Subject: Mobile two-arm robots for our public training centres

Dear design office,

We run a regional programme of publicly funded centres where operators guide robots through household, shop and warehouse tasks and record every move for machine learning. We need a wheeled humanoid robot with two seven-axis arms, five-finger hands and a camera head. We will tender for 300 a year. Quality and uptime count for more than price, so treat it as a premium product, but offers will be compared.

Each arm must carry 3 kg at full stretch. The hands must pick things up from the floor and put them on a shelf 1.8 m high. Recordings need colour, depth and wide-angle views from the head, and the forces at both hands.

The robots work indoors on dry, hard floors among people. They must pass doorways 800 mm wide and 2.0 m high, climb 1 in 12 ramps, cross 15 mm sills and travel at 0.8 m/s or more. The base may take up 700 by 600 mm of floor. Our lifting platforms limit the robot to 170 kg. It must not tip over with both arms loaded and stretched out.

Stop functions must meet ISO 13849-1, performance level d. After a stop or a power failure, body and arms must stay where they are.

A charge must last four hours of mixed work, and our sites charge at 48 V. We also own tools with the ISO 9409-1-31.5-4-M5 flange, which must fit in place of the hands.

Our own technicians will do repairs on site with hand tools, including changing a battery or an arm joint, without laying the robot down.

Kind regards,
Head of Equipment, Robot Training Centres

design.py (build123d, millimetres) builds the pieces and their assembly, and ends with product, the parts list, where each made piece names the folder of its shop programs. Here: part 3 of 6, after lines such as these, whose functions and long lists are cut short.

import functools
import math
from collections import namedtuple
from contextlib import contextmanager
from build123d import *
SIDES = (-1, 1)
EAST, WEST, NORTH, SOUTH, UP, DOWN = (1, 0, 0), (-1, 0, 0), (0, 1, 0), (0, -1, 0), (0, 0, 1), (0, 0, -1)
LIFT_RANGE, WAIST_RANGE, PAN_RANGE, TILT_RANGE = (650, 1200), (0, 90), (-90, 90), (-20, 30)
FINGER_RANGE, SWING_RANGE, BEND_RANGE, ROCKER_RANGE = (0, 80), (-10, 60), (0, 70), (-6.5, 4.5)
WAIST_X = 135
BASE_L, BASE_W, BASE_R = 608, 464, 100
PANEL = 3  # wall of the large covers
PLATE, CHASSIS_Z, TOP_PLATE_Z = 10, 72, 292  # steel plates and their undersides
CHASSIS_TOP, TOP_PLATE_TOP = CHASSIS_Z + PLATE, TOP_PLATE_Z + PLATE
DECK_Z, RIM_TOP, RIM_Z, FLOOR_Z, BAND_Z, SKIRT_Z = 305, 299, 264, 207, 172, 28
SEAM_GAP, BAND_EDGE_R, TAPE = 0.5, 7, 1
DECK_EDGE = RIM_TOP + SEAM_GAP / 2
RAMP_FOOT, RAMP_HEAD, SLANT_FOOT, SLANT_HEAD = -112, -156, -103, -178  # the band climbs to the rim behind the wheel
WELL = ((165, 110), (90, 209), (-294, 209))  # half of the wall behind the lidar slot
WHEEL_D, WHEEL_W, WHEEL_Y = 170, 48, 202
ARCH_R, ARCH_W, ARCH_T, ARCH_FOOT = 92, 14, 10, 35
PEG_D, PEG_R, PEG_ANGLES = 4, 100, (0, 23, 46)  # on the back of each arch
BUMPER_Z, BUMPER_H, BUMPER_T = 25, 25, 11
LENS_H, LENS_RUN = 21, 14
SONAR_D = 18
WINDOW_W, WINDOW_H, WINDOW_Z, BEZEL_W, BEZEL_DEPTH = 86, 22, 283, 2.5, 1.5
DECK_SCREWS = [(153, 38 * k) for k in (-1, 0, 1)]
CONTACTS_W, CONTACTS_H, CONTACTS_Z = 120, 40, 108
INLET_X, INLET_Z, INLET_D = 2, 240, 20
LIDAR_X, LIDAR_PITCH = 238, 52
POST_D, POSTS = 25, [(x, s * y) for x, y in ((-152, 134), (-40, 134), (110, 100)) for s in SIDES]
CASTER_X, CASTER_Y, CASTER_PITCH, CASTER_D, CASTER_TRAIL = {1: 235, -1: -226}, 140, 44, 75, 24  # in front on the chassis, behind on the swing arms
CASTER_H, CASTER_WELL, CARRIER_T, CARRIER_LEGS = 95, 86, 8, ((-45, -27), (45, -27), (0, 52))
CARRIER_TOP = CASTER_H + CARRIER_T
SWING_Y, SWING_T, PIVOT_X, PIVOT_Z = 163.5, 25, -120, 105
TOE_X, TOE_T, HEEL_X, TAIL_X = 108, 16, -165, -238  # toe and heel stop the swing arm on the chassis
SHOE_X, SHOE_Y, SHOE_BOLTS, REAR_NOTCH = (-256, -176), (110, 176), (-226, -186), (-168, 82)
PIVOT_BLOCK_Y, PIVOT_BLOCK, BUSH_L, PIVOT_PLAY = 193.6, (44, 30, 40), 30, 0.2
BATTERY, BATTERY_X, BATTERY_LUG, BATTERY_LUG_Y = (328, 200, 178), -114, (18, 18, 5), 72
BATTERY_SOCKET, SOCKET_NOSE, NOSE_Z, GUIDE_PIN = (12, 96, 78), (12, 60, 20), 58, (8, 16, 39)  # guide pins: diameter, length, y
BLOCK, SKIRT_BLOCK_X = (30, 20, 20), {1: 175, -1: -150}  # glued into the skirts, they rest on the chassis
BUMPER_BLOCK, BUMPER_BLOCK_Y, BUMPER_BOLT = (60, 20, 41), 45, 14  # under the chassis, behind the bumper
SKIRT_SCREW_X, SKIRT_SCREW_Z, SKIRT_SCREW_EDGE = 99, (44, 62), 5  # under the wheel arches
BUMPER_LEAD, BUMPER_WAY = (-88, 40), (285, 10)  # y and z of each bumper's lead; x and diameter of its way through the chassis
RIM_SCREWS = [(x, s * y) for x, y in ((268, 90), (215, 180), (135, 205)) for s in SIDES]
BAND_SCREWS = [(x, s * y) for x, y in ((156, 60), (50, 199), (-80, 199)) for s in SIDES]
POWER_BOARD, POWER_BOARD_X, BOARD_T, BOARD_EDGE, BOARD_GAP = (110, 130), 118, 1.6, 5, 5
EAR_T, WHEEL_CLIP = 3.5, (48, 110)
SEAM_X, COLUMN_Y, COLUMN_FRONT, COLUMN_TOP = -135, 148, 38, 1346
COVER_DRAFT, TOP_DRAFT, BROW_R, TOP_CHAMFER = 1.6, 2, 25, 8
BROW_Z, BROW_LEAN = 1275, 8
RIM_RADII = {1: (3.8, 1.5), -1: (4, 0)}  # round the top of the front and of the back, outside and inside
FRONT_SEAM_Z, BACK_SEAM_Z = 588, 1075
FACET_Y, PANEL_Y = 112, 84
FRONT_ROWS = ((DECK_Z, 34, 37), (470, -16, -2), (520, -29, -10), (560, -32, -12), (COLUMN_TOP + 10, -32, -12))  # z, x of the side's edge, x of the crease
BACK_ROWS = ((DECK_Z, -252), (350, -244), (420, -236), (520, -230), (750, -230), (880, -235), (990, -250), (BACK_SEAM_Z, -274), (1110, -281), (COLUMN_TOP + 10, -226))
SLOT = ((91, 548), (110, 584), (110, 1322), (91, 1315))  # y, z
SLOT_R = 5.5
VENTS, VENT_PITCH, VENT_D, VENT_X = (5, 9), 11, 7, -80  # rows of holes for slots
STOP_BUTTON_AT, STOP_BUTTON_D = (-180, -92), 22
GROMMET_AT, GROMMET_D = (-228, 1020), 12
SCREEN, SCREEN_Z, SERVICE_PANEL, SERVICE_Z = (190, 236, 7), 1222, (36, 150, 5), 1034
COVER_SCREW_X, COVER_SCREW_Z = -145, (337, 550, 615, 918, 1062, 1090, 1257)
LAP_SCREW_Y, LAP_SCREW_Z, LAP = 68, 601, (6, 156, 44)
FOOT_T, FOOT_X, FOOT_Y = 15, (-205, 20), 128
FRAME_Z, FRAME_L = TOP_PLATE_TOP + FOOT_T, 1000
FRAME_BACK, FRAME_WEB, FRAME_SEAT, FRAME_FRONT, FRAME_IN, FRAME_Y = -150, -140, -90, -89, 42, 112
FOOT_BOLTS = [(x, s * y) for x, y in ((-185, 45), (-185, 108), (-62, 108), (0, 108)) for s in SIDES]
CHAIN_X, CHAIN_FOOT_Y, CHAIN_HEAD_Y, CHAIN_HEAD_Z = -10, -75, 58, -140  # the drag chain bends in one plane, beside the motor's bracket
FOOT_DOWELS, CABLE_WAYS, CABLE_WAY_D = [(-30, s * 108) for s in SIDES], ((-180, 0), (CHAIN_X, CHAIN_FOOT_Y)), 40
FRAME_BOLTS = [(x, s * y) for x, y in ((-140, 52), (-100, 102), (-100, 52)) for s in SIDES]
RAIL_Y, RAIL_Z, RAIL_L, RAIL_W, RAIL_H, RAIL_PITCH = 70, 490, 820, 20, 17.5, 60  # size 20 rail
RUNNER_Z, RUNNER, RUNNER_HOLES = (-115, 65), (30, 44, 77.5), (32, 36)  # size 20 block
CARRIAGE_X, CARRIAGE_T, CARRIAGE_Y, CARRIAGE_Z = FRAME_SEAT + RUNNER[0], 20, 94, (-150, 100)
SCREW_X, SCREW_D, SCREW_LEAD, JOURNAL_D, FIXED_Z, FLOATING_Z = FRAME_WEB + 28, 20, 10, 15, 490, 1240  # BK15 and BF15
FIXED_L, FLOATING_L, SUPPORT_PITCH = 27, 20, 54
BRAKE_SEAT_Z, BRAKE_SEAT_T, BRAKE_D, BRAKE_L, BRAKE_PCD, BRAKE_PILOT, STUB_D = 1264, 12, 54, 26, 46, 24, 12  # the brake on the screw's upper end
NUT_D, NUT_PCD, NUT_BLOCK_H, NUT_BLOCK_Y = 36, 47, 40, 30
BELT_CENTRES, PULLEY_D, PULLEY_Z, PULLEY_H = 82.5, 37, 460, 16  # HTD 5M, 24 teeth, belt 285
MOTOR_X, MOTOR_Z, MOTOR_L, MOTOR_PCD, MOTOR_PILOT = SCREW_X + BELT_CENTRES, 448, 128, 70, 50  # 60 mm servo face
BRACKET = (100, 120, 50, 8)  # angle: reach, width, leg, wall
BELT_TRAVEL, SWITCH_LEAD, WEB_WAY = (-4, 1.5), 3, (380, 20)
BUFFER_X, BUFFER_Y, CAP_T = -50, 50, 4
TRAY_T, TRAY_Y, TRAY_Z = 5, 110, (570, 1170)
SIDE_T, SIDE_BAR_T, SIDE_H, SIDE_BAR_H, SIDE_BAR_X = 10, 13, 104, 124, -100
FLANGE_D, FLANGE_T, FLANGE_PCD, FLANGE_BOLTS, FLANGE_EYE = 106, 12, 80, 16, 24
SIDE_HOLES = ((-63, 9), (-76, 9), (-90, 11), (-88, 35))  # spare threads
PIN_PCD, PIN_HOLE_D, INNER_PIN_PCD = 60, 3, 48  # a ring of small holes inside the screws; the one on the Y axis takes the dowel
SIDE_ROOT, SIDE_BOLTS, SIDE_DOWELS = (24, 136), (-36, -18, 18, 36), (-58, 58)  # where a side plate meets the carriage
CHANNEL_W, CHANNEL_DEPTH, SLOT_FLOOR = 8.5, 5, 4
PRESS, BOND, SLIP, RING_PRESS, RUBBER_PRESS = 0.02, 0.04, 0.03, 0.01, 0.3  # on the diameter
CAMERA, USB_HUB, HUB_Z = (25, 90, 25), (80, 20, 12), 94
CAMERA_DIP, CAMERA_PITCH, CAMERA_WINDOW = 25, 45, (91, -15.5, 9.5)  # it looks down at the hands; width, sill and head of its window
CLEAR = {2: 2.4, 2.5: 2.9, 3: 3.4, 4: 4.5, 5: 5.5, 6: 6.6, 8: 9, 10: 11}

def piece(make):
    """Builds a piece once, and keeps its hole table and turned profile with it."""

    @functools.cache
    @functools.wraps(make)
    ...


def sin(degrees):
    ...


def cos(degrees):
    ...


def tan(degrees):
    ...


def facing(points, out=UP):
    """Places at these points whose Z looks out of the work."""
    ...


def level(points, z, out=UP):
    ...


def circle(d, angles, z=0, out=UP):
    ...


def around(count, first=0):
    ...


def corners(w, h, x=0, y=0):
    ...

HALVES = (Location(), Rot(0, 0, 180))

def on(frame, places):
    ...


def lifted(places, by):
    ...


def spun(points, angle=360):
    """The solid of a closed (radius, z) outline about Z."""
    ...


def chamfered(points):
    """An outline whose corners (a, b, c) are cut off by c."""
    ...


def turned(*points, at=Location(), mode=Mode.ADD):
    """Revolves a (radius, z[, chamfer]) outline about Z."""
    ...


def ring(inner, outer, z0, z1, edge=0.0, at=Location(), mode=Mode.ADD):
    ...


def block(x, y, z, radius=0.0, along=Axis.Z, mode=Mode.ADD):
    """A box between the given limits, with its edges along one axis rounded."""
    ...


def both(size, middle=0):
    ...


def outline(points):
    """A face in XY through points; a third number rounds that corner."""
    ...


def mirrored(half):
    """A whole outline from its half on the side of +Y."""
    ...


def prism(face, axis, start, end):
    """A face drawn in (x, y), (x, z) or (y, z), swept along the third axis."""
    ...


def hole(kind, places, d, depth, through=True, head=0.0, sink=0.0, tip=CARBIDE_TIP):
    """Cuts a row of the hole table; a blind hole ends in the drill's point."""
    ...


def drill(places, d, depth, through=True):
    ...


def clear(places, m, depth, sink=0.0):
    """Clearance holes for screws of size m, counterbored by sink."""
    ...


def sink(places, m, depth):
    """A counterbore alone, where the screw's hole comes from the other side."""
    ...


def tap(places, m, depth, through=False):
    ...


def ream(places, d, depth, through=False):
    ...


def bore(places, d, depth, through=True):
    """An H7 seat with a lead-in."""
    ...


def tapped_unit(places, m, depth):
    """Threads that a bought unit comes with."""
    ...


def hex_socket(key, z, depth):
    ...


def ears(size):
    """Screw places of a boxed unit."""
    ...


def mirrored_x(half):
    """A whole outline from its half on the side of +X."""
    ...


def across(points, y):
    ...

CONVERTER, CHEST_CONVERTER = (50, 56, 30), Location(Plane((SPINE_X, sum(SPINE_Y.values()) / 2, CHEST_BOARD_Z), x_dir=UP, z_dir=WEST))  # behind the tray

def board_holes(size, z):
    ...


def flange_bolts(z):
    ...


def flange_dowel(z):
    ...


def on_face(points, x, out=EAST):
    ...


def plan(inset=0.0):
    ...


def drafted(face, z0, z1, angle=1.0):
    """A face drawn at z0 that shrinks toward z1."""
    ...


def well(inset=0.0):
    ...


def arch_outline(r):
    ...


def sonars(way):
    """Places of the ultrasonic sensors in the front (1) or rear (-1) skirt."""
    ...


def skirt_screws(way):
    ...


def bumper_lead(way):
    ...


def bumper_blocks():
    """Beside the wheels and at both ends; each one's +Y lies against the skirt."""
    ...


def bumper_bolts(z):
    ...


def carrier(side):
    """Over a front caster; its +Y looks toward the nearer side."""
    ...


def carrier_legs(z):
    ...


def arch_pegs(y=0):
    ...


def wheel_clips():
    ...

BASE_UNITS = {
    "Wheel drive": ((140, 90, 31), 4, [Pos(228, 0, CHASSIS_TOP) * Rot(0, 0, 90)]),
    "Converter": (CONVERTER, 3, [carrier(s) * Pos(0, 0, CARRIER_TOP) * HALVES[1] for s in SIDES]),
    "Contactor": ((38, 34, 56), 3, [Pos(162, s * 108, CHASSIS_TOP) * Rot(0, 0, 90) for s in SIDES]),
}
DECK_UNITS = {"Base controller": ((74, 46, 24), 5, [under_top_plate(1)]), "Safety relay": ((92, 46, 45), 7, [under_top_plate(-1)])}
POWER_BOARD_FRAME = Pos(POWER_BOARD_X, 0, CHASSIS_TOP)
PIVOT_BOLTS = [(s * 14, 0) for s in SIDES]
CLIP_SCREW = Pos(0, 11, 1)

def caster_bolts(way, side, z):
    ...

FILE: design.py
def pivot_bolts(z):
    return level([(PIVOT_X + x, s * PIVOT_BLOCK_Y) for s in SIDES for x, _ in PIVOT_BOLTS], z, DOWN)


def shoe_bolts(y, z):
    return level([(x, y) for x in SHOE_BOLTS], z)


BATTERY_BACK, BATTERY_FRONT = both(BATTERY[0], BATTERY_X)


def battery_bolts(z):
    return level([(BATTERY_BACK - BATTERY_LUG[0] / 2, s * BATTERY_LUG_Y) for s in SIDES], z)


def battery_socket_bolts(z):
    return level([(BATTERY_FRONT + BATTERY_SOCKET[0] / 2, s * (BATTERY_SOCKET[1] / 2 + 8)) for s in SIDES], z)


@piece
def make_chassis_plate():
    with BuildPart() as plate:
        add(prism(plan(PANEL + 1), "z", CHASSIS_Z, CHASSIS_TOP))
        for side in SIDES:
            block(both(192), (side * (SWING_Y - SWING_T / 2 - 1), side * 260), (0, 100), 6, mode=Mode.SUBTRACT)
            block(both(34), (side * (WHEEL_CLIP[1] - 6), side * 260), (0, 100), 6, mode=Mode.SUBTRACT)
            block((-BASE_L, REAR_NOTCH[0]), (side * REAR_NOTCH[1], side * 260), (0, 100), 12, mode=Mode.SUBTRACT)
            ring(0, CASTER_WELL, 0, 100, at=carrier(side), mode=Mode.SUBTRACT)
        drill([Pos(BUMPER_WAY[0], BUMPER_LEAD[0], CHASSIS_TOP)], BUMPER_WAY[1], PLATE)
        clear(level(POSTS, CHASSIS_Z, DOWN) + pivot_bolts(CHASSIS_Z), 8, PLATE)
        tap(carrier_legs(CHASSIS_TOP), 8, PLATE, True)
        tap(battery_bolts(CHASSIS_TOP) + battery_socket_bolts(CHASSIS_TOP), 6, PLATE, True)
        tap([place * bolt for place in bumper_blocks() for bolt in bumper_bolts(CHASSIS_Z)], 6, PLATE, True)
        tap([p * ear for size, _, places in BASE_UNITS.values() for p in places if p.position.Z < CARRIER_TOP for ear in lifted(ears(size), -EAR_T)], 4, PLATE, True)
        tap([clip * CLIP_SCREW * Pos(0, 0, -1) for clip in wheel_clips()], 4, PLATE, True)
        tap(on(POWER_BOARD_FRAME, board_holes(POWER_BOARD, 0)), 3, PLATE, True)
    return plate.part


@piece
def make_bumper_block():
    """Backs the skirt behind the bumper, and leads a knock into the chassis; beside the wheels it takes the skirt's screws."""
    long, wide, high = BUMPER_BLOCK
    with BuildPart() as part:
        block(both(long), both(wide), (CHASSIS_Z - high, CHASSIS_Z))
        clear(bumper_bolts(CHASSIS_Z - high), 6, high)
        tap(across([(s * (long / 2 - SKIRT_SCREW_EDGE), z) for s in SIDES for z in SKIRT_SCREW_Z], wide / 2), 4, 11)
    return part.part


@piece
def make_carrier():
    """Stands on three spacers over a well in the chassis; a front caster hangs under it, and a converter sits on it."""
    (x, y), (_, far) = CARRIER_LEGS[1:]
    with BuildPart() as plate:
        add(prism(outline(mirrored_x([(x + 9, y - 9, 9), (x + 9, 12, 9), (7, far + 9, 9)])), "z", CASTER_H, CARRIER_TOP))
        clear(level(CARRIER_LEGS, CARRIER_TOP), 8, CARRIER_T)
        tap(level(corners(CASTER_PITCH, CASTER_PITCH), CARRIER_TOP), 6, CARRIER_T, True)
        tap(lifted(ears(CONVERTER), CARRIER_TOP - EAR_T), 4, CARRIER_T, True)
    return plate.part


@piece
def make_cable_clip():
    """P-clip for a 6 mm cable along X."""
    with BuildPart() as clip:
        block(both(10), (0, CLIP_SCREW.position.Y + 5), (0, 1))
        ring(6, 8.4, -5, 5, at=Pos(0, 0, 4.2) * Rot(0, 90, 0))
        clear([CLIP_SCREW], 4, 1)
    return clip.part


@piece
def make_post():
    length = TOP_PLATE_Z - CHASSIS_TOP
    with BuildPart() as post:
        ring(0, POST_D, 0, length)
        tap([Pos(0, 0, length), Rot(180, 0, 0)], 8, 19)
    return post.part


@piece
def make_top_plate():
    with BuildPart() as plate:
        add(prism(plan(7), "z", TOP_PLATE_Z, TOP_PLATE_TOP))
        block((255, 320), both(110), (0, 400), 6, mode=Mode.SUBTRACT)
        for x, y in CABLE_WAYS:
            ring(0, CABLE_WAY_D, 0, 400, at=Pos(x, y, 0), mode=Mode.SUBTRACT)
        hole("drill", level(POSTS, TOP_PLATE_TOP), CLEAR[8], PLATE, True, 18)
        tap(level(FOOT_BOLTS, TOP_PLATE_TOP), 10, PLATE, True)
        ream(level(FOOT_DOWELS, TOP_PLATE_TOP), 8, PLATE, True)
        tap(level(RIM_SCREWS, TOP_PLATE_TOP), 4, PLATE, True)
        tap(level(DECK_SCREWS, TOP_PLATE_TOP), 3, PLATE, True)
        tap([place * ear for size, _, (place,) in DECK_UNITS.values() for ear in lifted(ears(size), -EAR_T)], 4, PLATE, True)
    return plate.part


AXLE_D, PIVOT_D, PIVOT_EYE = 16, 12, (PIVOT_X, PIVOT_Z - WHEEL_D / 2)
TAIL, ARM_TOP = CARRIER_TOP - WHEEL_D / 2, PIVOT_EYE[1] + 16


def stop_z(x, angle):
    """How far above the axle the swing arm's underside lies at x, so that it meets the chassis when the arm has rocked by angle."""
    return PIVOT_EYE[1] + (CHASSIS_TOP - PIVOT_Z + (x - PIVOT_X) * sin(angle)) / cos(angle)


@piece
def make_swing_arm():
    """From the axle's centre. It rocks between the drive wheel and a rear caster, so that the robot's weight keeps both on the floor."""
    heel, toe, belly = stop_z(HEEL_X, ROCKER_RANGE[0]), stop_z(TOE_X, ROCKER_RANGE[1]), PIVOT_EYE[1] - 15
    with BuildPart() as arm:
        under = [(TAIL_X, TAIL), (HEEL_X - 8, TAIL, 4), (HEEL_X, heel), (PIVOT_X - 15, belly), (-80, belly, 20), (-20, -20, 20), (20, -20, 20), (85, toe, 20), (TOE_X, toe)]
        over = [(TOE_X, toe + TOE_T, 2), (85, toe + TOE_T, 20), (25, 22, 20), (-25, 22, 20), (-85, ARM_TOP, 20), (TAIL_X, ARM_TOP, 2)]
        add(prism(outline(under + over), "y", *both(SWING_T)))
        bore(across([(0, 0)], SWING_T / 2), AXLE_D, SWING_T)
        bore(across([PIVOT_EYE], SWING_T / 2), PIVOT_D + 4, SWING_T)
        clear(shoe_bolts(0, ARM_TOP), 8, ARM_TOP - TAIL)
        tap([Pos(0, 0, 22)], 6, 16, True)
    return arm.part


@piece
def make_caster_shoe():
    """Under the left swing arm's tail; turned over, it serves the right one."""
    with BuildPart() as shoe:
        block(SHOE_X, SHOE_Y, (CASTER_H, CARRIER_TOP), 6)
        tap(caster_bolts(-1, 1, CASTER_H), 6, CARRIER_T, True)
        tap(shoe_bolts(SWING_Y, CARRIER_TOP), 8, CARRIER_T, True)
    return shoe.part


@piece
def make_pivot_block():
    long, wide, high = PIVOT_BLOCK
    with BuildPart() as part:
        block(both(long), both(wide), (0, high))
        tap(across([(0, PIVOT_Z - CHASSIS_TOP)], wide / 2), 10, wide, True)
        tap(level(PIVOT_BOLTS, 0, DOWN), 8, 13)
    return part.part


@piece
def make_shoulder_screw():
    """ISO 7379, 12 mm, M10; the shoulder ends at Z = 0."""
    head = BUSH_L + PIVOT_PLAY
    with BuildPart() as screw:
        turned((0, -16), (5, -16, 0.8), (5, 0), (PIVOT_D / 2 - 0.02, 0), (PIVOT_D / 2 - 0.02, head), (9, head), (9, head + 9, 0.8), (0, head + 9))
        hex_socket(6, head + 9, 5)
    return screw.part


HUB_IN = WHEEL_Y - WHEEL_W / 2 - SWING_Y - SWING_T / 2


@piece
def make_hub_stator():
    """Axle, windings and brake; Z points outward from the wheel's middle."""
    inner = -WHEEL_W / 2 - HUB_IN
    with BuildPart() as stator:
        turned((0, inner - SWING_T - 10), (AXLE_D / 2, inner - SWING_T - 10, 1), (AXLE_D / 2, inner - SWING_T), (AXLE_D / 2 - SLIP / 2, inner - SWING_T), (AXLE_D / 2 - SLIP / 2, inner), (12, inner), (12, -15), (58, -15), (58, 12), (0, 12))
        block(both(20), (-9, -7), (inner - SWING_T + 3, inner - 3), mode=Mode.SUBTRACT)
    return stator.part


@piece
def make_hub_rotor():
    half = WHEEL_W / 2
    with BuildPart() as rotor:
        turned((12.05, -half), (72, -half), (72, half), (67, half), (66, half - 3), (52, half - 3), (46, half - 1), (14, half + 2), (0, half + 2), (0, 12.5), (59, 12.5), (59, -15.5), (12.05, -15.5))
        for place in circle(118, around(12), half - 3):
            ring(3.5, 7, 0, 1.5, at=place)
    return rotor.part


@piece
def make_tyre():
    with BuildPart() as tyre:
        add(Solid.revolve(prism(outline([(72, -WHEEL_W / 2), (WHEEL_D / 2, -WHEEL_W / 2, 9), (WHEEL_D / 2, WHEEL_W / 2, 9), (72, WHEEL_W / 2)]), "y", 0, 1).faces().sort_by(Axis.Y)[0], 360, Axis.Z))
    return tyre.part


@piece
def make_caster_plate():
    top = CASTER_H
    with BuildPart() as plate:
        block(both(60), both(60), (top - 3, top), 6)
        turned((0, top - 3), (0, top - 16), (12, top - 16), (12, top - 14), (7, top - 14), (7, top - 9), (20, top - 9), (20, top - 3))
        clear(level(corners(CASTER_PITCH, CASTER_PITCH), top), 6, 3)
    return plate.part


@piece
def make_caster_fork():
    top, axle = CASTER_H, (-CASTER_TRAIL, CASTER_D / 2)
    with BuildPart() as fork:
        ring(14.1, 38, top - 13.9, top - 9.1)
        for side in SIDES:
            add(prism(outline([(-14, top - 11), (14, top - 11), (14, top - 24), (axle[0] + 5, axle[1] - 9, 5), (axle[0] - 10, axle[1] - 9, 5), (axle[0] - 10, axle[1] + 12)]), "y", side * 12.5, side * 15))
        ring(0, 8, -16, 16, at=across([axle], 0)[0])
    return fork.part


def battery_plug(play=0.0):
    """The socket's nose and its two guide pins."""
    (deep, wide, high), (d, length, y), z = SOCKET_NOSE, GUIDE_PIN, CHASSIS_TOP + NOSE_Z
    nose = Solid.make_box(deep + play, wide + 2 * play, high + 2 * play, Plane((BATTERY_FRONT - deep - play, -wide / 2 - play, z - high / 2 - play)))
    pin = spun(chamfered([(0, 0), (d / 2 + play / 5, 0), (d / 2 + play / 5, length + play, 2), (0, length + play)]))
    return [nose, *(pin.moved(place) for place in on_face([(s * y, z) for s in SIDES], BATTERY_FRONT, WEST))]


@piece
def make_battery():
    """With the rear skirt off it slides in onto its socket, and is screwed down by two lugs."""
    with BuildPart() as battery:
        block((BATTERY_BACK, BATTERY_FRONT), both(BATTERY[1]), (CHASSIS_TOP, CHASSIS_TOP + BATTERY[2]), 6)
        for side in SIDES:
            block((BATTERY_BACK - BATTERY_LUG[0], BATTERY_BACK), both(BATTERY_LUG[1], side * BATTERY_LUG_Y), (CHASSIS_TOP, CHASSIS_TOP + BATTERY_LUG[2]))
        add(battery_plug(0.5), mode=Mode.SUBTRACT)
        clear(battery_bolts(CHASSIS_TOP + BATTERY_LUG[2]), 6, BATTERY_LUG[2])
    return battery.part


@piece
def make_battery_socket():
    (deep, wide, high), foot = BATTERY_SOCKET, CHASSIS_TOP + BATTERY_LUG[2]
    with BuildPart() as unit:
        block((BATTERY_FRONT, BATTERY_FRONT + deep), both(wide), (CHASSIS_TOP, CHASSIS_TOP + high))
        block((BATTERY_FRONT, BATTERY_FRONT + deep), both(wide + 30), (CHASSIS_TOP, foot))
        add(battery_plug())
        clear(battery_socket_bolts(foot), 6, BATTERY_LUG[2])
    return unit.part


@piece
def make_skirt_block():
    with BuildPart() as part:
        block(both(BLOCK[0]), both(BLOCK[1]), (0, BLOCK[2]))
    return part.part


def skirt_side(way):
    """A skirt as seen from the side, in (x, z)."""
    top, far = BAND_Z - SEAM_GAP, way * BASE_L
    rise = [(SLANT_FOOT - SEAM_GAP, top), (SLANT_HEAD - SEAM_GAP, RIM_Z - SEAM_GAP), (far, RIM_Z - SEAM_GAP)] if way < 0 else [(far, top)]
    return (outline([(0, SKIRT_Z), (0, top), *rise, (far, SKIRT_Z)]) - arch_outline(ARCH_R)).face()


@piece
def make_skirt(way):
    with BuildPart() as skirt:
        add(prism((plan() - plan(PANEL)).face(), "z", 0, RIM_Z))
        add(prism(skirt_side(way), "y", *both(2 * BASE_W)), mode=Mode.INTERSECT)
        drill(sonars(way), SONAR_D + 0.4, PANEL)
        clear([*skirt_screws(way), bumper_lead(way)], 4, PANEL)
        drill([p for turn in HALVES for p in on(turn, arch_pegs(BASE_W / 2)) if p.position.X * way > 0], PEG_D, PANEL)
        if way < 0:
            block((-BASE_L, 10 - BASE_L / 2), both(CONTACTS_W), both(CONTACTS_H, CONTACTS_Z), 4, Axis.X, Mode.SUBTRACT)
    return skirt.part


@piece
def make_sonar():
    with BuildPart() as sonar:
        turned((0, -14), (SONAR_D / 2, -14, 1), (SONAR_D / 2, 0), (11.5, 0), (11, 2), (8, 3.4), (7.6, 2.6), (0, 2.8))
    return sonar.part

@piece
def make_charging_contacts():
    with BuildPart() as unit:
        block((0, 12), both(CONTACTS_W - 0.2), both(CONTACTS_H - 0.2), 4, Axis.X)
        block((-2, 0), both(CONTACTS_W + 10), both(CONTACTS_H + 10), 6, Axis.X)
        for side in SIDES:
            block((-3, -2), both(40, side * 30), both(20))
    return unit.part


@piece
def make_bumper():
    """A switching edge: its two contact strips meet when it is pressed."""
    with BuildPart() as bumper:
        add(prism((plan(-BUMPER_T) - plan()).face(), "z", BUMPER_Z, BUMPER_Z + BUMPER_H))
        fillet([e for face in bumper.faces().filter_by(Axis.Z) for e in face.outer_wire().edges()], BUMPER_T - 3)
        block((-BASE_L, ARCH_R + ARCH_W + 1), both(2 * BASE_W), (0, 100), mode=Mode.SUBTRACT)
    return bumper.part


@piece
def make_wheel_arch():
    """Stands on Y = 0, toward +Y; its pegs press into the skirts, so that it pulls off by hand and bares their screws."""
    with BuildPart() as arch:
        add(prism(arch_outline(ARCH_R + ARCH_W), "y", 0, ARCH_T))
        add(prism(arch_outline(ARCH_R), "y", 0, ARCH_T), mode=Mode.SUBTRACT)
        block(both(300), both(50), (-50, ARCH_FOOT), mode=Mode.SUBTRACT)
        fillet([e for e in arch.edges().group_by(Axis.Y)[-1] if e.center().Z > ARCH_FOOT + 1], 5)
        for place in across([(way * SKIRT_SCREW_X, z) for way in SIDES for z in SKIRT_SCREW_Z], 0):
            turned((0, 0), (4.3, 0), (4.1, 2.6), (0, 2.6), at=place, mode=Mode.SUBTRACT)
        for place in arch_pegs():
            turned((0, -PANEL - 1), ((PEG_D + 2 * RUBBER_PRESS) / 2, -PANEL - 1, 0.6), ((PEG_D + 2 * RUBBER_PRESS) / 2, 0), (0, 0), at=place)
    return arch.part


def band_side(inset=0.0, below=0.0):
    """The band as seen from the side: its floor, the ramp behind the wheel, its slanted end."""
    top = [(BASE_L, FLOOR_Z - inset), (RAMP_FOOT - 0.5 * inset, FLOOR_Z - inset, 12 + inset), (RAMP_HEAD - 0.5 * inset, RIM_Z - SEAM_GAP - inset)]
    end = [(-BASE_L, RIM_Z - SEAM_GAP - inset), (-BASE_L, BAND_Z - below)] if below else [(SLANT_HEAD, RIM_Z - SEAM_GAP), (SLANT_FOOT, BAND_Z)]
    return prism(outline([*top, *end, (BASE_L, BAND_Z - below)]), "y", *both(2 * BASE_W))


def band_edge(body, inset):
    """Where the band's wall meets its floor and its ramps."""
    return [e for e in body.edges() if min(v.Z for v in e.vertices()) > FLOOR_Z - inset - 0.1 and max(v.X for v in e.vertices()) > RAMP_HEAD + 5 and (abs(e.center().Y) > 1 or e.center().X > 0)]


def band_room(inset):
    room = drafted(plan(inset - 0.1), BAND_Z - 6, RIM_Z) & band_side(inset, 6)
    return room.fillet(BAND_EDGE_R - inset, band_edge(room, inset))


def lens_zone(shrink=0.0):
    """Round the front left corner; its ends run across the wall."""
    x, y = BASE_L / 2 - BASE_R - LENS_RUN + shrink, BASE_W / 2 - BASE_R - LENS_RUN + shrink
    return drafted(outline([(x, y), (x + 200, y), (x + 200, y + 200), (x, y + 200)]), BAND_Z - 5, BAND_Z + LENS_H - shrink)


def lidar_bolts(z, out):
    return level(corners(LIDAR_PITCH, LIDAR_PITCH, LIDAR_X, 0), z, out)


def band_openings():
    return [prism(well(20), "z", BAND_Z, RIM_Z + 5), Solid.make_box(200, 2 * WELL[1][1] + 2, 200, Plane((RAMP_FOOT - 188, -WELL[1][1] - 1, 100)))]


@piece
def make_band():
    """The grey floor of the lidar slot."""
    with BuildPart() as band:
        add(drafted(plan(), BAND_Z, RIM_Z) & band_side())
        fillet(band_edge(band.part, 0), BAND_EDGE_R)
        add(band_room(PANEL), mode=Mode.SUBTRACT)
        add(band_openings(), mode=Mode.SUBTRACT)
        add([lens_zone(), lens_zone().mirror(Plane.XZ)], mode=Mode.SUBTRACT)
        clear(level(BAND_SCREWS, FLOOR_Z) + lidar_bolts(FLOOR_Z, UP), 3, PANEL)
        drill([Pos(LIDAR_X, 0, FLOOR_Z)], 14, PANEL)
    return band.part


@piece
def make_corner_lens():
    with BuildPart() as lens:
        add(drafted(plan(), BAND_Z, RIM_Z) - band_room(PANEL))
        add(lens_zone(BOND), mode=Mode.INTERSECT)
    return lens.part


LENS_CENTRE = Pos(BASE_L / 2 - BASE_R, BASE_W / 2 - BASE_R, 0)


@piece
def make_light_strip():
    inner = BASE_R - PANEL
    with BuildPart() as strip:
        low, high = (inner - (z - BAND_Z) * tan(1) - 0.02 for z in (BAND_Z + 5, BAND_Z + 15))
        add(spun([(low, BAND_Z + 5), (high, BAND_Z + 15), (high - 2, BAND_Z + 15), (low - 2, BAND_Z + 5)], 90).moved(LENS_CENTRE))
    return strip.part


def rim_body(inset=0.0, past=0.0):
    """The deck's edge and ceiling, and the wall behind the slot, which hangs from it."""
    edge = drafted(plan(inset), RIM_TOP + past, RIM_Z + inset)
    return edge + drafted(well(inset * (1 - tan(1))), RIM_Z + inset, FLOOR_Z + inset)


def window_prism():
    """The base camera's window, and the sunk bezel round it."""
    faces = [outline([(x, z, WINDOW_H / 2 + w - 0.5) for x, z in mirrored_x([(WINDOW_W / 2 + w, z) for z in both(WINDOW_H + 2 * w, WINDOW_Z)])]) for w in (0, BEZEL_W)]
    return prism(faces[0], "x", BASE_L / 2 - 8, BASE_L / 2 + 60) + prism(faces[1], "x", BASE_L / 2 - BEZEL_DEPTH, BASE_L / 2 + 60)


BASE_CAMERA = Pos(BASE_L / 2 - 4.2 - CAMERA[0], 0, WINDOW_Z)
INLET = Pos(INLET_X, (RIM_Z - INLET_Z) * tan(1) - WELL[1][1], INLET_Z) * Rot(91, 0, 0)


def camera_bolts(z):
    return level([(BASE_CAMERA.position.X + CAMERA[0] / 2, s * CAMERA_PITCH / 2) for s in SIDES], z, DOWN)


def battery_door(grow=0.0):
    """The battery leaves through it, behind the rear skirt"""
    half = BATTERY[1] / 2 + 4 + grow
    return prism(outline(mirrored_x([(half + 1.5, FLOOR_Z - 1), (half, RIM_Z + grow)])), "x", -BASE_L, BATTERY_X)


@piece
def make_deck_rim():
    with BuildPart() as rim:
        add(rim_body() - rim_body(PANEL, 1))
        add([prism(well(20), "z", FLOOR_Z - 1, FLOOR_Z + 9), window_prism()], mode=Mode.SUBTRACT)
        add(battery_door(), mode=Mode.SUBTRACT)
        for place in level(RIM_SCREWS, RIM_Z):
            turned((0, 1), (7.2, 1), (6.8, TOP_PLATE_Z - RIM_Z), (0, TOP_PLATE_Z - RIM_Z), at=place)
            turned((0, -1), (4.5, -1), (4.2, 25), (2.25, 25), (2.25, 30), (0, 30), at=place, mode=Mode.SUBTRACT)
        for place in level(BAND_SCREWS, FLOOR_Z):
            turned((0, 1), (3.2, 1), (3, 10), (0, 10), at=place)
            ring(0, 2.3, -1, 11, at=place, mode=Mode.SUBTRACT)
        for place in camera_bolts(RIM_Z):
            ring(0, 9, CAMERA[2] / 2 + RIM_Z - WINDOW_Z, -1, at=place)
        clear(camera_bolts(RIM_Z), 3, 8)
        drill([INLET], INLET_D + 0.5, PANEL + 1)
    return rim.part


def deck_body(inset=0.0, past=0.0):
    body = prism(plan(inset), "z", DECK_EDGE - past, DECK_Z - inset)
    return body.fillet(5.4 - inset, body.edges().group_by(Axis.Z)[-1])


def deck_opening():
    return outline(mirrored([(FOOT_X[1] + 2, FOOT_Y + 2, 8), (FOOT_X[0] - 2, FOOT_Y + 2, 8)]))


@piece
def make_deck_cover():
    with BuildPart() as cover:
        add(deck_body() - deck_body(PANEL, 1))
        add(prism(deck_opening(), "z", 0, 400), mode=Mode.SUBTRACT)
        hole("drill", level(DECK_SCREWS, DECK_Z), CLEAR[3], PANEL, True, 6.8)
    return cover.part


@piece
def make_lidar():
    with BuildPart() as lidar:
        block(both(64), both(64), (0, 8), 8)
        turned((0, 8), (29, 8), (29, 20), (27, 21), (27, 46, 5), (0, 46))
        tapped_unit(level(corners(LIDAR_PITCH, LIDAR_PITCH), 0, DOWN), 3, 6.5)
    return lidar.part


@piece
def make_inlet():
    """Round charging socket, M20 x 1."""
    with BuildPart() as inlet:
        turned((0, -16), (INLET_D / 2, -16, 0.6), (INLET_D / 2, 0), (12, 0), (12, 20, 1), (9, 20), (9, 8), (0, 8))
        block(both(32), both(32), (0, 3), 8)
        for place in circle(9, around(3), 8):
            ring(0, 2.5, 0, 8, at=place)
    return inlet.part


@piece
def make_inlet_cap():
    with BuildPart() as cap:
        turned((0, 0), (14, 0, 1.5), (14, 11), (12, 11), (12, 2.5), (0, 2.5))
    return cap.part


# ================================================================ column


def side_y(x):
    return COLUMN_Y - abs(x - SEAM_X) * tan(COVER_DRAFT)


def eased(half, z, inset, tangent):
    """A level outline, closed by a straight line at the seam, from its half on +Y: inset, with its corners eased."""
    points = [Vector(x, y, z) for x, y in mirrored(half)]
    turn = 1 if half[-1][0] > half[0][0] else -1
    ways = [(b - a).normalized() for a, b in zip(points, points[1:])]
    normals = [Vector(w.Y, -w.X, 0) * turn for w in ways]
    ways_in, ways_out = [normals[0], *normals], [*normals, normals[-1]]
    points = [p + (a + b) * (inset / (1 + a.dot(b))) for p, a, b in zip(points, ways_in, ways_out)]
    edges, last = [], points[0]
    for p, before, after in zip(points[1:-1], ways, ways[1:]):
        run = tangent - inset * turn * after.cross(before).Z / (1 + before.dot(after))
        edges += [Edge.make_line(last, p - before * run), Edge.make_bezier(p - before * run, p - before * (0.45 * run), p + after * (0.45 * run), p + after * run)]
        last = p + after * run
    return Wire([*edges, Edge.make_line(last, points[-1]), Edge.make_line(points[-1], points[0])])


def sharp(body, edge):
    first, second = (face.normal_at(edge @ 0.5) for face in body.faces() if any(e.is_same(edge) for e in face.edges()))
    return first.get_angle(second) > 25


def column_body(way, inset=0.0, past=0.0):
    """The column's front (1) or back (-1) from the deck to its top, reaching past the seam."""
    start = (SEAM_X - way * (past + 5), COLUMN_Y + (past + 5) * tan(COVER_DRAFT))
    if way > 0:
        levels = [(z, [start, (a, side_y(a)), (b, FACET_Y), (COLUMN_FRONT, PANEL_Y)]) for z, a, b in FRONT_ROWS]
    else:
        levels = [(z, [start, (x, side_y(x))]) for z, x in BACK_ROWS]
    levels = [(DECK_Z - past, levels[0][1])] * bool(past) + levels
    body = Solid.make_loft([eased(half, z, inset, 7 if way > 0 else 22) for z, half in levels], ruled=True)
    far, top = (COLUMN_FRONT + 0.4 if way > 0 else -300) - inset, COLUMN_TOP - inset
    fall = abs(far - SEAM_X) * tan(TOP_DRAFT)
    back = (top - fall - BROW_Z) * tan(BROW_LEAN)
    brow = [(far, BROW_Z), (far - back, top - fall + back * tan(TOP_DRAFT), BROW_R - inset)] if way > 0 else [(far, top - fall)]
    body &= prism(outline([(SEAM_X - way * 100, -100), (far, -100), *brow, (SEAM_X - way * 100, top + 100 * tan(TOP_DRAFT))]), "y", -200, 200)
    for side in SIDES:
        edge = Vector(SEAM_X, side * (COLUMN_Y - TOP_CHAMFER / 2 - 0.7 * inset), COLUMN_TOP - TOP_CHAMFER / 2 - 0.7 * inset)
        body = body.split(Plane(edge, z_dir=(way * (tan(COVER_DRAFT) + tan(TOP_DRAFT)), side, 1)), Keep.BOTTOM)
    rim = [e for e in body.edges() if e.center().Z > COLUMN_TOP - BROW_R and way * (e.center().X - SEAM_X) > 0 and sharp(body, e)]
    radius = RIM_RADII[way][bool(inset)]
    return body.fillet(radius, rim) if radius else body


def cover_span(way, upper):
    seam = FRONT_SEAM_Z if way > 0 else BACK_SEAM_Z
    return (seam + SEAM_GAP / 2, COLUMN_TOP + 5) if upper else (DECK_Z + SEAM_GAP, seam - SEAM_GAP / 2)


def cover_screws(heights):
    return [Pos(COVER_SCREW_X, s * side_y(COVER_SCREW_X), z) * Rot(-90 * s, 0, 0) for s in SIDES for z in heights]


def on_back(z):
    """The place on the column's back at that height, its X pointing up."""
    (z0, x0), (z1, x1) = next(pair for pair in zip(BACK_ROWS, BACK_ROWS[1:]) if pair[1][0] > z)
    return Pos(x0 + (x1 - x0) * (z - z0) / (z1 - z0), 0, z) * Rot(0, math.degrees(math.atan2(x1 - x0, z1 - z0)) - 90, 0)


def on_top(x, y):
    """A place on the column's top, which falls away from the seam."""
    return Pos(x, y, COLUMN_TOP - abs(x - SEAM_X) * tan(TOP_DRAFT)) * Rot(0, math.copysign(TOP_DRAFT, x - SEAM_X), 0)


STOP_BUTTON = on_top(*STOP_BUTTON_AT)
GROMMET = Pos(GROMMET_AT[0], -side_y(GROMMET_AT[0]), GROMMET_AT[1]) * Rot(0, 0, -COVER_DRAFT) * Rot(90, 0, 0)
LAP_SCREWS = facing([(COLUMN_FRONT, s * LAP_SCREW_Y, LAP_SCREW_Z) for s in SIDES], EAST)


def cover_blank(way, upper):
    """A cover as it comes off the forming tool."""
    x = sorted((SEAM_X + way * SEAM_GAP / 2, way * 400))
    low, high = cover_span(way, upper)
    return (column_body(way) - column_body(way, PANEL, 4)) & Solid.make_box(x[1] - x[0], 400, high - low, Plane((x[0], -200, low)))


@piece
def make_column_cover(way, upper):
    low, high = cover_span(way, upper)
    with BuildPart() as cover:
        add(cover_blank(way, upper))
        if way > 0:
            for side in SIDES:
                add(prism(outline([(side * y, z, SLOT_R) for y, z in SLOT]), "x", -40, 60), mode=Mode.SUBTRACT)
        else:
            clear(cover_screws([z for z in COVER_SCREW_Z if low < z < high]), 4, PANEL + 1)
            drill([on_back(SCREEN_Z if upper else SERVICE_Z)], 20, PANEL + 1)
            drill([STOP_BUTTON], STOP_BUTTON_D + 0.5, PANEL + 1) if upper else drill([GROMMET], GROMMET_D, PANEL + 1)
        if way > 0 and upper:
            clear(LAP_SCREWS, 3, PANEL + 1)
            drill([on_top(VENT_X + (i - VENTS[0] // 2) * VENT_PITCH, (k - VENTS[1] // 2) * VENT_PITCH) for i in range(VENTS[0]) for k in range(VENTS[1])], VENT_D, PANEL + 1)
    return cover.part


def cover_block_section():
    """Glued into a front cover, it reaches under the back cover and stands on the frame's side."""
    return [(-158, FRAME_Y), (-112, FRAME_Y), *((x, side_y(x) - PANEL - 0.02) for x in (-112, SEAM_X, -158))]


@piece
def make_cover_block():
    with BuildPart() as part:
        add(prism(outline(cover_block_section()), "z", -10, 10))
        clear(across([(COVER_SCREW_X, 0)], COLUMN_Y - PANEL), 4, COLUMN_Y - FRAME_Y)
    return part.part


@piece
def make_lap_strip():
    inner = COLUMN_FRONT - PANEL
    with BuildPart() as strip:
        block((inner - LAP[0], inner), both(LAP[1]), both(LAP[2], FRONT_SEAM_Z))
        drill(lifted(LAP_SCREWS, -PANEL), 2.3, LAP[0])
    return strip.part


@piece
def make_flat_unit(size, radius):
    """A screen or a service panel, with its bezel."""
    with BuildPart() as unit:
        block(both(size[0]), both(size[1]), (0, size[2]), radius)
        block(both(size[0] - 14), both(size[1] - 14), (size[2] - 0.6, size[2]), radius / 2, mode=Mode.SUBTRACT)
    return unit.part


@piece
def make_tape(size):
    """A frame of foam that sticks on both faces."""
    with BuildPart() as tape:
        block(both(size[0] - 2), both(size[1] - 2), (0, TAPE), 7)
        block(both(size[0] - 14), both(size[1] - 14), (0, TAPE), 2, mode=Mode.SUBTRACT)
    return tape.part


@piece
def make_stop_button():
    with BuildPart() as button:
        turned((0, -38), (10, -38), (10, -14), (STOP_BUTTON_D / 2, -14), (STOP_BUTTON_D / 2, 0), (15, 0), (15, 6, 1), (10, 6), (10, 14), (20, 15), (20, 21, 1), (14, 25), (0, 26))
    return button.part


@piece
def make_grommet():
    with BuildPart() as grommet:
        r = (GROMMET_D + RUBBER_PRESS) / 2
        turned((2.5, -5), (r, -5, 0.6), (r, 0), (9, 0), (9, 2.5, 1), (2.5, 2.5))
    return grommet.part


FRAME_TOP = FRAME_Z + FRAME_L
RAIL_HOLES = [RAIL_Z + 20 + k * RAIL_PITCH for k in range(int(RAIL_L // RAIL_PITCH) + 1)]
SUPPORT_BOLTS = [(s * SUPPORT_PITCH / 2, z) for s in SIDES for z in (FIXED_Z + 6, FIXED_Z + 21, FLOATING_Z + FLOATING_L / 2)]
BRAKE_SEAT_BOLTS = [(s * SUPPORT_PITCH / 2, BRAKE_SEAT_Z + BRAKE_SEAT_T / 2) for s in SIDES]
BRAKE_Z = BRAKE_SEAT_Z + BRAKE_SEAT_T
BRACKET_BOLTS = [(s * 51, MOTOR_Z - z) for s in SIDES for z in (10, 30)]
SWITCHES = [(34.5, z + s * (NUT_BLOCK_H / 2 - SWITCH_LEAD)) for s, z in zip(SIDES, LIFT_RANGE)]  # they sense the nut block before the buffers are met
TRAY_BOLTS = [(s * 100, z) for s in SIDES for z in (590, 870, 1150)]
TRAY_BACK = FRAME_BACK - TRAY_T
# boxed units on the tray: size, sockets, heights
TRAY_UNITS = {"Lift drive": ((130, 75, 36), 5, [630]), "Arm controller": ((120, 70, 30), 3, [735, 830]), "Network switch": ((110, 60, 25), 7, [925]), "Supply terminal": ((70, 30, 20), 5, [985]), "Computer": ((110, 110, 72), 7, [1075])}


def on_tray(z):
    return Location(Plane((TRAY_BACK, 0, z), x_dir=SOUTH, z_dir=WEST))


def frame_section():
    """Two hollow posts that carry the rails, joined by a web behind the screw."""
    body = outline(mirrored([(FRAME_WEB, FRAME_IN, 3), (FRAME_FRONT, FRAME_IN, 1), (FRAME_FRONT, FRAME_Y, 1), (FRAME_BACK, FRAME_Y, 1)]))
    void = chamfered([(-143, 49, 14), (-101, 49, 11), (-101, 105, 11), (-143, 105, 9)])
    return body, [outline([(x, s * y, 2) for x, y in void]) for s in SIDES]


def frame_blank():
    body, voids = frame_section()
    return prism((body - voids).face(), "z", FRAME_Z, FRAME_TOP)


@piece
def make_column_frame():
    with BuildPart() as frame:
        add(frame_blank())
        for side in SIDES:
            block((FRAME_SEAT, 0), (side * (RAIL_Y - RAIL_W / 2), side * 200), (0, 2000), mode=Mode.SUBTRACT)
        tap(on_face([(s * RAIL_Y, z) for s in SIDES for z in RAIL_HOLES], FRAME_SEAT), 5, 11, True)
        tap(on_face(BRACKET_BOLTS, FRAME_FRONT), 6, 11)
        tap(on_face(SUPPORT_BOLTS + BRAKE_SEAT_BOLTS, FRAME_WEB), 5, 10, True)
        tap(on_face(SWITCHES, FRAME_WEB), 3, 10, True)
        drill(on_face([(0, WEB_WAY[0])], FRAME_WEB), WEB_WAY[1], 10)
        tap(on_face(TRAY_BOLTS, FRAME_BACK, WEST), 4, 7)
        tap([Pos(COVER_SCREW_X, s * FRAME_Y, z) * Rot(-90 * s, 0, 0) for s in SIDES for z in COVER_SCREW_Z], 4, 11)
        tap(level(FRAME_BOLTS, FRAME_Z, DOWN) + level(FRAME_BOLTS[:4], FRAME_TOP), 8, 19)
    return frame.part


@piece
def make_foot_plate():
    with BuildPart() as foot:
        block(FOOT_X, both(2 * FOOT_Y), (TOP_PLATE_TOP, FRAME_Z), 8)
        for x, y in CABLE_WAYS:
            ring(0, CABLE_WAY_D, 0, 400, at=Pos(x, y, 0), mode=Mode.SUBTRACT)
        clear(level(FOOT_BOLTS, FRAME_Z), 10, FOOT_T)
        ream(level(FOOT_DOWELS, FRAME_Z), 8, FOOT_T, True)
        clear(level(FRAME_BOLTS, FRAME_Z), 8, FOOT_T)
        sink(level(FRAME_BOLTS, TOP_PLATE_TOP, DOWN), 8, 8.4)
        tap(level(CHAIN_BOLTS, FRAME_Z), 4, FOOT_T, True)
    return foot.part


CHAIN_FOOT, CHAIN_HEAD = (CHAIN_X, CHAIN_FOOT_Y), (CHAIN_X, CHAIN_HEAD_Y, CHAIN_HEAD_Z)  # the drag chain's ends: on the foot plate, and on the carriage
CHAIN_BOLTS = [(CHAIN_X + s * 24, CHAIN_FOOT_Y) for s in SIDES]
FAN, FAN_PITCH = (80, 80, 15), 71.5


def buffers(z):
    return [(BUFFER_X, s * BUFFER_Y, z) for s in SIDES]


@piece
def make_column_cap():
    top = FRAME_TOP + CAP_T
    with BuildPart() as plate:
        block((FRAME_BACK, -36), both(2 * FRAME_Y), (FRAME_TOP, top), 6)
        ring(0, 74, 0, 2000, at=Pos(VENT_X, 0, 0), mode=Mode.SUBTRACT)
        clear(level(FRAME_BOLTS[:4], top), 8, CAP_T)
        tap(level(corners(FAN_PITCH, FAN_PITCH, VENT_X, 0), top) + facing(buffers(top)), 4, CAP_T, True)
    return plate.part


@piece
def make_fan():
    with BuildPart() as fan:
        block(both(FAN[0]), both(FAN[1]), (0, FAN[2]), 4)
        ring(30, 76, 0, FAN[2], mode=Mode.SUBTRACT)
        for angle in around(7):
            with Locations(Rot(0, 0, angle) * Pos(26.5, 0, FAN[2] / 2) * Rot(35, 0, 0)):
                Box(25, 16, 1)
        clear(level(corners(FAN_PITCH, FAN_PITCH), FAN[2]), 4, FAN[2])
    return fan.part


@piece
def make_buffer(length):
    """Rubber stop with an M4 stud below Z = 0."""
    with BuildPart() as buffer:
        turned((0, -4), (2, -4, 0.4), (2, 0), (8, 0), (8, length, 2), (0, length))
    return buffer.part


@piece
def make_rail():
    """Stands on X = 0."""
    with BuildPart() as rail:
        half = RAIL_W / 2
        add(prism(outline(mirrored([(0, half), (5, half), (8, half - 3), (11, half - 3), (13, half), (15.5, half), (RAIL_H, half - 2)])), "z", RAIL_Z, RAIL_Z + RAIL_L))
        hole("drill", on_face([(0, z) for z in RAIL_HOLES], RAIL_H), 6, RAIL_H, True, 9.5, 8.5)
    return rail.part


def runner_bolts(x, y=0, z=0):
    return on_face(corners(*RUNNER_HOLES, y, z), x)


@piece
def make_runner():
    high, wide, long = RUNNER
    half = RAIL_W / 2 + 0.05
    with BuildPart() as runner:
        block((4.6, high), both(wide), both(long), 1.5)
        add(prism(outline(mirrored([(0, half), (5, half), (8, half - 3), (11, half - 3), (13, half), (15.5, half), (RAIL_H + 0.05, half - 2)])), "z", -50, 50), mode=Mode.SUBTRACT)
        tapped_unit(runner_bolts(high), 5, 7)
    return runner.part


CARRIAGE_FRONT = CARRIAGE_X + CARRIAGE_T
NUT_BLOCK_BOLTS = corners(36, 20)
CARRIAGE_MIDDLE = CARRIAGE_X + CARRIAGE_T / 2


def chain_head_bolts(x):
    return on_face([(CHAIN_HEAD[1] + s * 22, CHAIN_HEAD[2] - 3) for s in SIDES], x)


@piece
def make_carriage():
    """Z from the waist axis."""
    with BuildPart() as carriage:
        block((CARRIAGE_X, CARRIAGE_FRONT), both(2 * CARRIAGE_Y), CARRIAGE_Z, 4, Axis.X)
        for z in ((-130, -35), (35, 82)):
            block((-100, 0), both(76), z, 10, Axis.X, Mode.SUBTRACT)
        clear([p for s in SIDES for z in RUNNER_Z for p in runner_bolts(CARRIAGE_FRONT, s * RAIL_Y, z)], 5, CARRIAGE_T, 5.2)
        clear(on_face(NUT_BLOCK_BOLTS, CARRIAGE_FRONT), 6, CARRIAGE_T)
        tap(chain_head_bolts(CARRIAGE_FRONT), 4, 9)
        for side in SIDES:
            tap(facing([(CARRIAGE_MIDDLE, side * CARRIAGE_Y, z) for z in SIDE_BOLTS], (0, side, 0)), 8, 18)
            ream(facing([(CARRIAGE_MIDDLE, side * CARRIAGE_Y, z) for z in SIDE_DOWELS], (0, side, 0)), 8 - RING_PRESS, 13)
    return carriage.part


def nut_bolts(z):
    return circle(NUT_PCD, (60, 120, 240, 300), z, DOWN)


@piece
def make_nut_block():
    """From the screw's axis."""
    with BuildPart() as part:
        block((-24, CARRIAGE_X - SCREW_X), both(2 * NUT_BLOCK_Y), both(NUT_BLOCK_H), 2)
        bore(level([(0, 0)], -NUT_BLOCK_H / 2, DOWN), NUT_D, NUT_BLOCK_H)
        tap(nut_bolts(-NUT_BLOCK_H / 2), 6, 13)
        tap(on_face(NUT_BLOCK_BOLTS, CARRIAGE_X - SCREW_X), 6, 13)
    return part.part


@piece
def make_ball_nut():
    low = -NUT_BLOCK_H / 2
    with BuildPart() as nut:
        turned((SCREW_D / 2 + 0.05, low - 10), (29, low - 10), (29, low), ((NUT_D - SLIP) / 2, low), ((NUT_D - SLIP) / 2, -low, 0.5), (SCREW_D / 2 + 0.05, -low))
        block(both(44), both(60), both(100), mode=Mode.INTERSECT)
        clear(nut_bolts(low - 10), 6, 10)
    return nut.part


@piece
def make_ball_screw():
    journal, start = JOURNAL_D / 2, FIXED_Z + FIXED_L
    with BuildPart() as screw:
        turned((0, PULLEY_Z), (6, PULLEY_Z, 0.5), (6, PULLEY_Z + PULLEY_H), (journal, PULLEY_Z + PULLEY_H, 0.5), (journal, start), (SCREW_D / 2, start, 0.5), (SCREW_D / 2, FLOATING_Z, 0.5), (journal, FLOATING_Z), (journal, FLOATING_Z + FLOATING_L, 0.5), (STUB_D / 2, FLOATING_Z + FLOATING_L), (STUB_D / 2, BRAKE_Z + 16, 0.5), (0, BRAKE_Z + 16))
        block((STUB_D / 2 - 1, STUB_D), both(STUB_D), (BRAKE_Z, BRAKE_Z + 16), mode=Mode.SUBTRACT)
        block((5, 7), both(12), (PULLEY_Z, PULLEY_Z + PULLEY_H - 2), mode=Mode.SUBTRACT)
    return screw.part


@piece
def make_support(z, length):
    """Bearing block, from the screw's axis."""
    with BuildPart() as support:
        block((FRAME_WEB - SCREW_X, 10), both(70), (z, z + length))
        block((0, 20), both(40), (z, z + length))
        ring(0, 22.1, z, z + length, mode=Mode.SUBTRACT)
        ring(0, 30, z + 4, z + length - 4, mode=Mode.SUBTRACT)
        clear(on_face([p for p in SUPPORT_BOLTS if z < p[1] < z + length], 10), 5, 40)
    return support.part


@piece
def make_support_rings(z, length):
    with BuildPart() as rings:
        turned((r := (JOURNAL_D - RING_PRESS) / 2, z), (11, z), (11, z + 4.05), (14.95, z + 4.05), (14.95, z + length - 4.05), (11, z + length - 4.05), (11, z + length), (r, z + length))
    return rings.part


def brake_bolts(z):
    return circle(BRAKE_PCD, around(3), z)


@piece
def make_brake_seat():
    """From the screw's axis; like the bearing blocks, it is screwed to the frame's web."""
    back = FRAME_WEB - SCREW_X
    with BuildPart() as seat:
        add(prism(outline(mirrored([(-back, 20, 3), (10, 20, 1.5), (10, 35, 1), (back, 35, 1)])), "z", BRAKE_SEAT_Z, BRAKE_Z))
        bore([Pos(0, 0, BRAKE_Z)], BRAKE_PILOT, BRAKE_SEAT_T)
        tap(brake_bolts(BRAKE_Z), 3, BRAKE_SEAT_T, True)
        clear(on_face(BRAKE_SEAT_BOLTS, 10), 5, 10 - back)
    return seat.part


@piece
def make_lift_brake():
    """Closes without current, and holds the screw itself if the belt or a pulley lets go."""
    pilot, top = (BRAKE_PILOT - SLIP) / 2, BRAKE_Z + BRAKE_L
    with BuildPart() as brake:
        turned((10, BRAKE_Z - 2), (pilot, BRAKE_Z - 2, 0.3), (pilot, BRAKE_Z), (BRAKE_D / 2, BRAKE_Z, 0.5), (BRAKE_D / 2, top, 1), (0, top), (0, BRAKE_Z + 18), (10, BRAKE_Z + 18), (10, BRAKE_Z + 7.2), (19.5, BRAKE_Z + 7.2), (19.5, BRAKE_Z + 3.8), (10, BRAKE_Z + 3.8))
        clear(brake_bolts(top), 3, BRAKE_L)
    return brake.part


@piece
def make_lift_brake_disc():
    """Its hub sits on the screw's flat; retaining compound takes up the play."""
    seat = (STUB_D + BOND) / 2
    with BuildPart() as disc:
        turned((seat, BRAKE_Z + 1), (9.5, BRAKE_Z + 1), (9.5, BRAKE_Z + 4), (19, BRAKE_Z + 4), (19, BRAKE_Z + 7), (9.5, BRAKE_Z + 7), (9.5, BRAKE_Z + 15), (seat, BRAKE_Z + 15))
        block((seat - 1, seat + 1), both(8), (BRAKE_Z + 1, BRAKE_Z + 15))
    return disc.part


@piece
def make_pulley(shaft):
    """HTD 5M, 24 teeth, with a set screw on the shaft's flat."""
    r = PULLEY_D / 2
    with BuildPart() as pulley:
        turned((shaft / 2 + 0.01, 0), (r + 3, 0), (r + 3, 2), (r, 3), (r, PULLEY_H - 3), (r + 3, PULLEY_H - 2), (r + 3, PULLEY_H), (shaft / 2 + 0.01, PULLEY_H))
        for place in circle(PULLEY_D - 1, around(24, 7.5), 3):
            ring(0, 3, 0, PULLEY_H - 6, at=place, mode=Mode.SUBTRACT)
        tapped_unit(facing([(r, 0, PULLEY_H / 2)], EAST), 4, r - shaft / 2 + 1)
    return pulley.part


@piece
def make_belt():
    with BuildPart() as belt:
        with BuildSketch():
            SlotCenterToCenter(BELT_CENTRES, PULLEY_D + 3.6)
            SlotCenterToCenter(BELT_CENTRES, PULLEY_D, mode=Mode.SUBTRACT)
        extrude(amount=9)
    return belt.part


def motor_bolts(z):
    return circle(MOTOR_PCD, around(4, 45), z)


@piece
def make_lift_motor():
    """Its face is at Z = 0."""
    with BuildPart() as motor:
        block(both(60), both(60), (-MOTOR_L, 0), 5)
        ring(0, MOTOR_PILOT - SLIP, 0, 3, 0.3)
        block((30, 40), both(24), (-MOTOR_L + 10, -MOTOR_L + 34))
        ring(0, 14.1, -100, 3, mode=Mode.SUBTRACT)
        ring(0, 30, -95, -15, mode=Mode.SUBTRACT)
        tapped_unit(motor_bolts(0), 5, 10)
    return motor.part


@piece
def make_lift_rotor():
    top = PULLEY_Z + PULLEY_H - MOTOR_Z
    with BuildPart() as rotor:
        turned((0, -99), (7, -99), (7, -94.9), (14.5, -94.9), (14.5, -15.1), (7, -15.1), (7, top, 0.5), (0, top))
        block((6, 8), both(14), (top - PULLEY_H, top), mode=Mode.SUBTRACT)
    return rotor.part


def bracket_blank():
    reach, wide, leg, wall = BRACKET
    top = MOTOR_Z + wall
    return prism(outline([(FRAME_FRONT, top), (FRAME_FRONT + reach, top), (FRAME_FRONT + reach, MOTOR_Z), (FRAME_FRONT + wall, MOTOR_Z), (FRAME_FRONT + wall, top - leg), (FRAME_FRONT, top - leg)]), "y", *both(wide))


@piece
def make_motor_bracket():
    """The motor slides in its slots to fit and tension the belt."""
    wall, (back, forth) = BRACKET[3], BELT_TRAVEL
    with BuildPart() as bracket:
        add(bracket_blank())
        with BuildSketch(Plane((MOTOR_X + (back + forth) / 2, 0, MOTOR_Z))):
            SlotCenterToCenter(forth - back, MOTOR_PILOT + 0.2)
            with PolarLocations(MOTOR_PCD / 2, 4, 45, rotate=False):
                SlotCenterToCenter(forth - back, CLEAR[5])
        extrude(amount=wall, mode=Mode.SUBTRACT)
        tap(facing(buffers(MOTOR_Z + wall)), 4, wall, True)
        clear(on_face(BRACKET_BOLTS, FRAME_FRONT, WEST), 6, wall)
    return bracket.part


@piece
def make_limit_switch():
    with BuildPart() as switch:
        block((-14, 14), both(8), (0, 10), 1.5)
        clear([Pos(0, 0, 10)], 3, 10)
    return switch.part


@piece
def make_chain_end(upright):
    """The drag chain's end bracket: on the foot plate, or on the carriage's face."""
    with BuildPart() as end:
        if upright:
            block(both(60), both(26), (0, 3), 3)
            block(both(30), both(26), (0, 30), 2)
            block(both(24), both(20), (0, 30), mode=Mode.SUBTRACT)
            clear(level([(s * 24, 0) for s in SIDES], 3), 4, 3)
        else:
            back = CARRIAGE_FRONT - CHAIN_HEAD[0]
            block((back, back + 3), both(56), (-10, 4))
            block((back, 15), both(26), (-10, 20), 2)
            block(both(24), both(20), (-10, 20), mode=Mode.SUBTRACT)
            clear(on_face([(s * 22, -3) for s in SIDES], back + 3), 4, 3)
    return end.part


@piece
def make_tray():
    with BuildPart() as tray:
        block((TRAY_BACK, FRAME_BACK), both(2 * TRAY_Y), TRAY_Z, 6, Axis.X)
        clear(on_face(TRAY_BOLTS, TRAY_BACK, WEST), 4, TRAY_T)
        tap([on_tray(z) * ear * Pos(0, 0, -EAR_T) for size, _, heights in TRAY_UNITS.values() for z in heights for ear in ears(size)], 4, TRAY_T, True)
    return tray.part


def side_bolts(heights, z):
    return level([(CARRIAGE_MIDDLE - WAIST_X, y) for y in heights], z)


@piece
def make_side_plate():
    """From the waist axis; Z points outward from its inner face."""
    back = CARRIAGE_X - WAIST_X
    with BuildPart() as plate:
        with BuildSketch():
            Circle(SIDE_H / 2)
            Rectangle(-SIDE_BAR_X + 1, SIDE_H, align=(Align.MAX, Align.CENTER))
        extrude(amount=SIDE_T)
        bar = [(SIDE_BAR_X, SIDE_BAR_H / 2, 2), (back + SIDE_ROOT[0], SIDE_BAR_H / 2, 2), (back + SIDE_ROOT[0], SIDE_ROOT[1] / 2, 2), (back, SIDE_ROOT[1] / 2, 2)]
        add(prism(outline(mirrored(bar)), "z", 0, SIDE_BAR_T))
        block((back + CARRIAGE_T + 6, -FLANGE_D / 2 - 2), both(CHANNEL_W), (0, CHANNEL_DEPTH), CHANNEL_W / 2 - 0.1, mode=Mode.SUBTRACT)
        bore([Pos(0, 0, SIDE_T)], FLANGE_EYE, SIDE_T)
        clear(flange_bolts(SIDE_T), 5, SIDE_T, 5.2)
        clear(side_bolts(SIDE_BOLTS, SIDE_BAR_T), 8, SIDE_BAR_T, 8.2)
        ream(side_bolts(SIDE_DOWELS, SIDE_BAR_T), 8, SIDE_BAR_T, True)
        ream(flange_dowel(SIDE_T), 4, SIDE_T, True)
        drill(circle(PIN_PCD, around(8, 90)[1:], SIDE_T) + circle(INNER_PIN_PCD, (-45, 45), SIDE_T), PIN_HOLE_D, SIDE_T)
        tap(level([(x, s * y) for x, y in SIDE_HOLES for s in SIDES], SIDE_T), 4, SIDE_T, True)
    return plate.part


# ================================================================ list of pieces

PIECES = {}  # name: (function, its arguments, entry of the product)

ALUMINIUM, STEEL, WHITE, BLACK, GREY, SILVER = "aluminium 6061-T6", "mild steel S235", "#f1efe8 paint", "#17181c plastic", "#8a8884 plastic", "anodised aluminium"
WHITE_PLASTIC, HARD_ALUMINIUM, PAD = "#f1efe8 plastic", "aluminium 7075-T6", "grey rubber"
HANDS = {-1: "Right", 1: "Left"}
ENDS = {1: "Front", -1: "Rear"}


def made(name, material, finish, make, *args):
    PIECES[name] = (make, args, {"folder": name.lower().replace(" ", "_"), "material": material, "finish": finish})


def bought(name, label, grams, finish, make, *args, **more):
    PIECES[name] = (make, args, {"bought": label, **({"grams": round(grams, 1)} if grams else {}), **({"finish": finish} if finish else {}), **more})
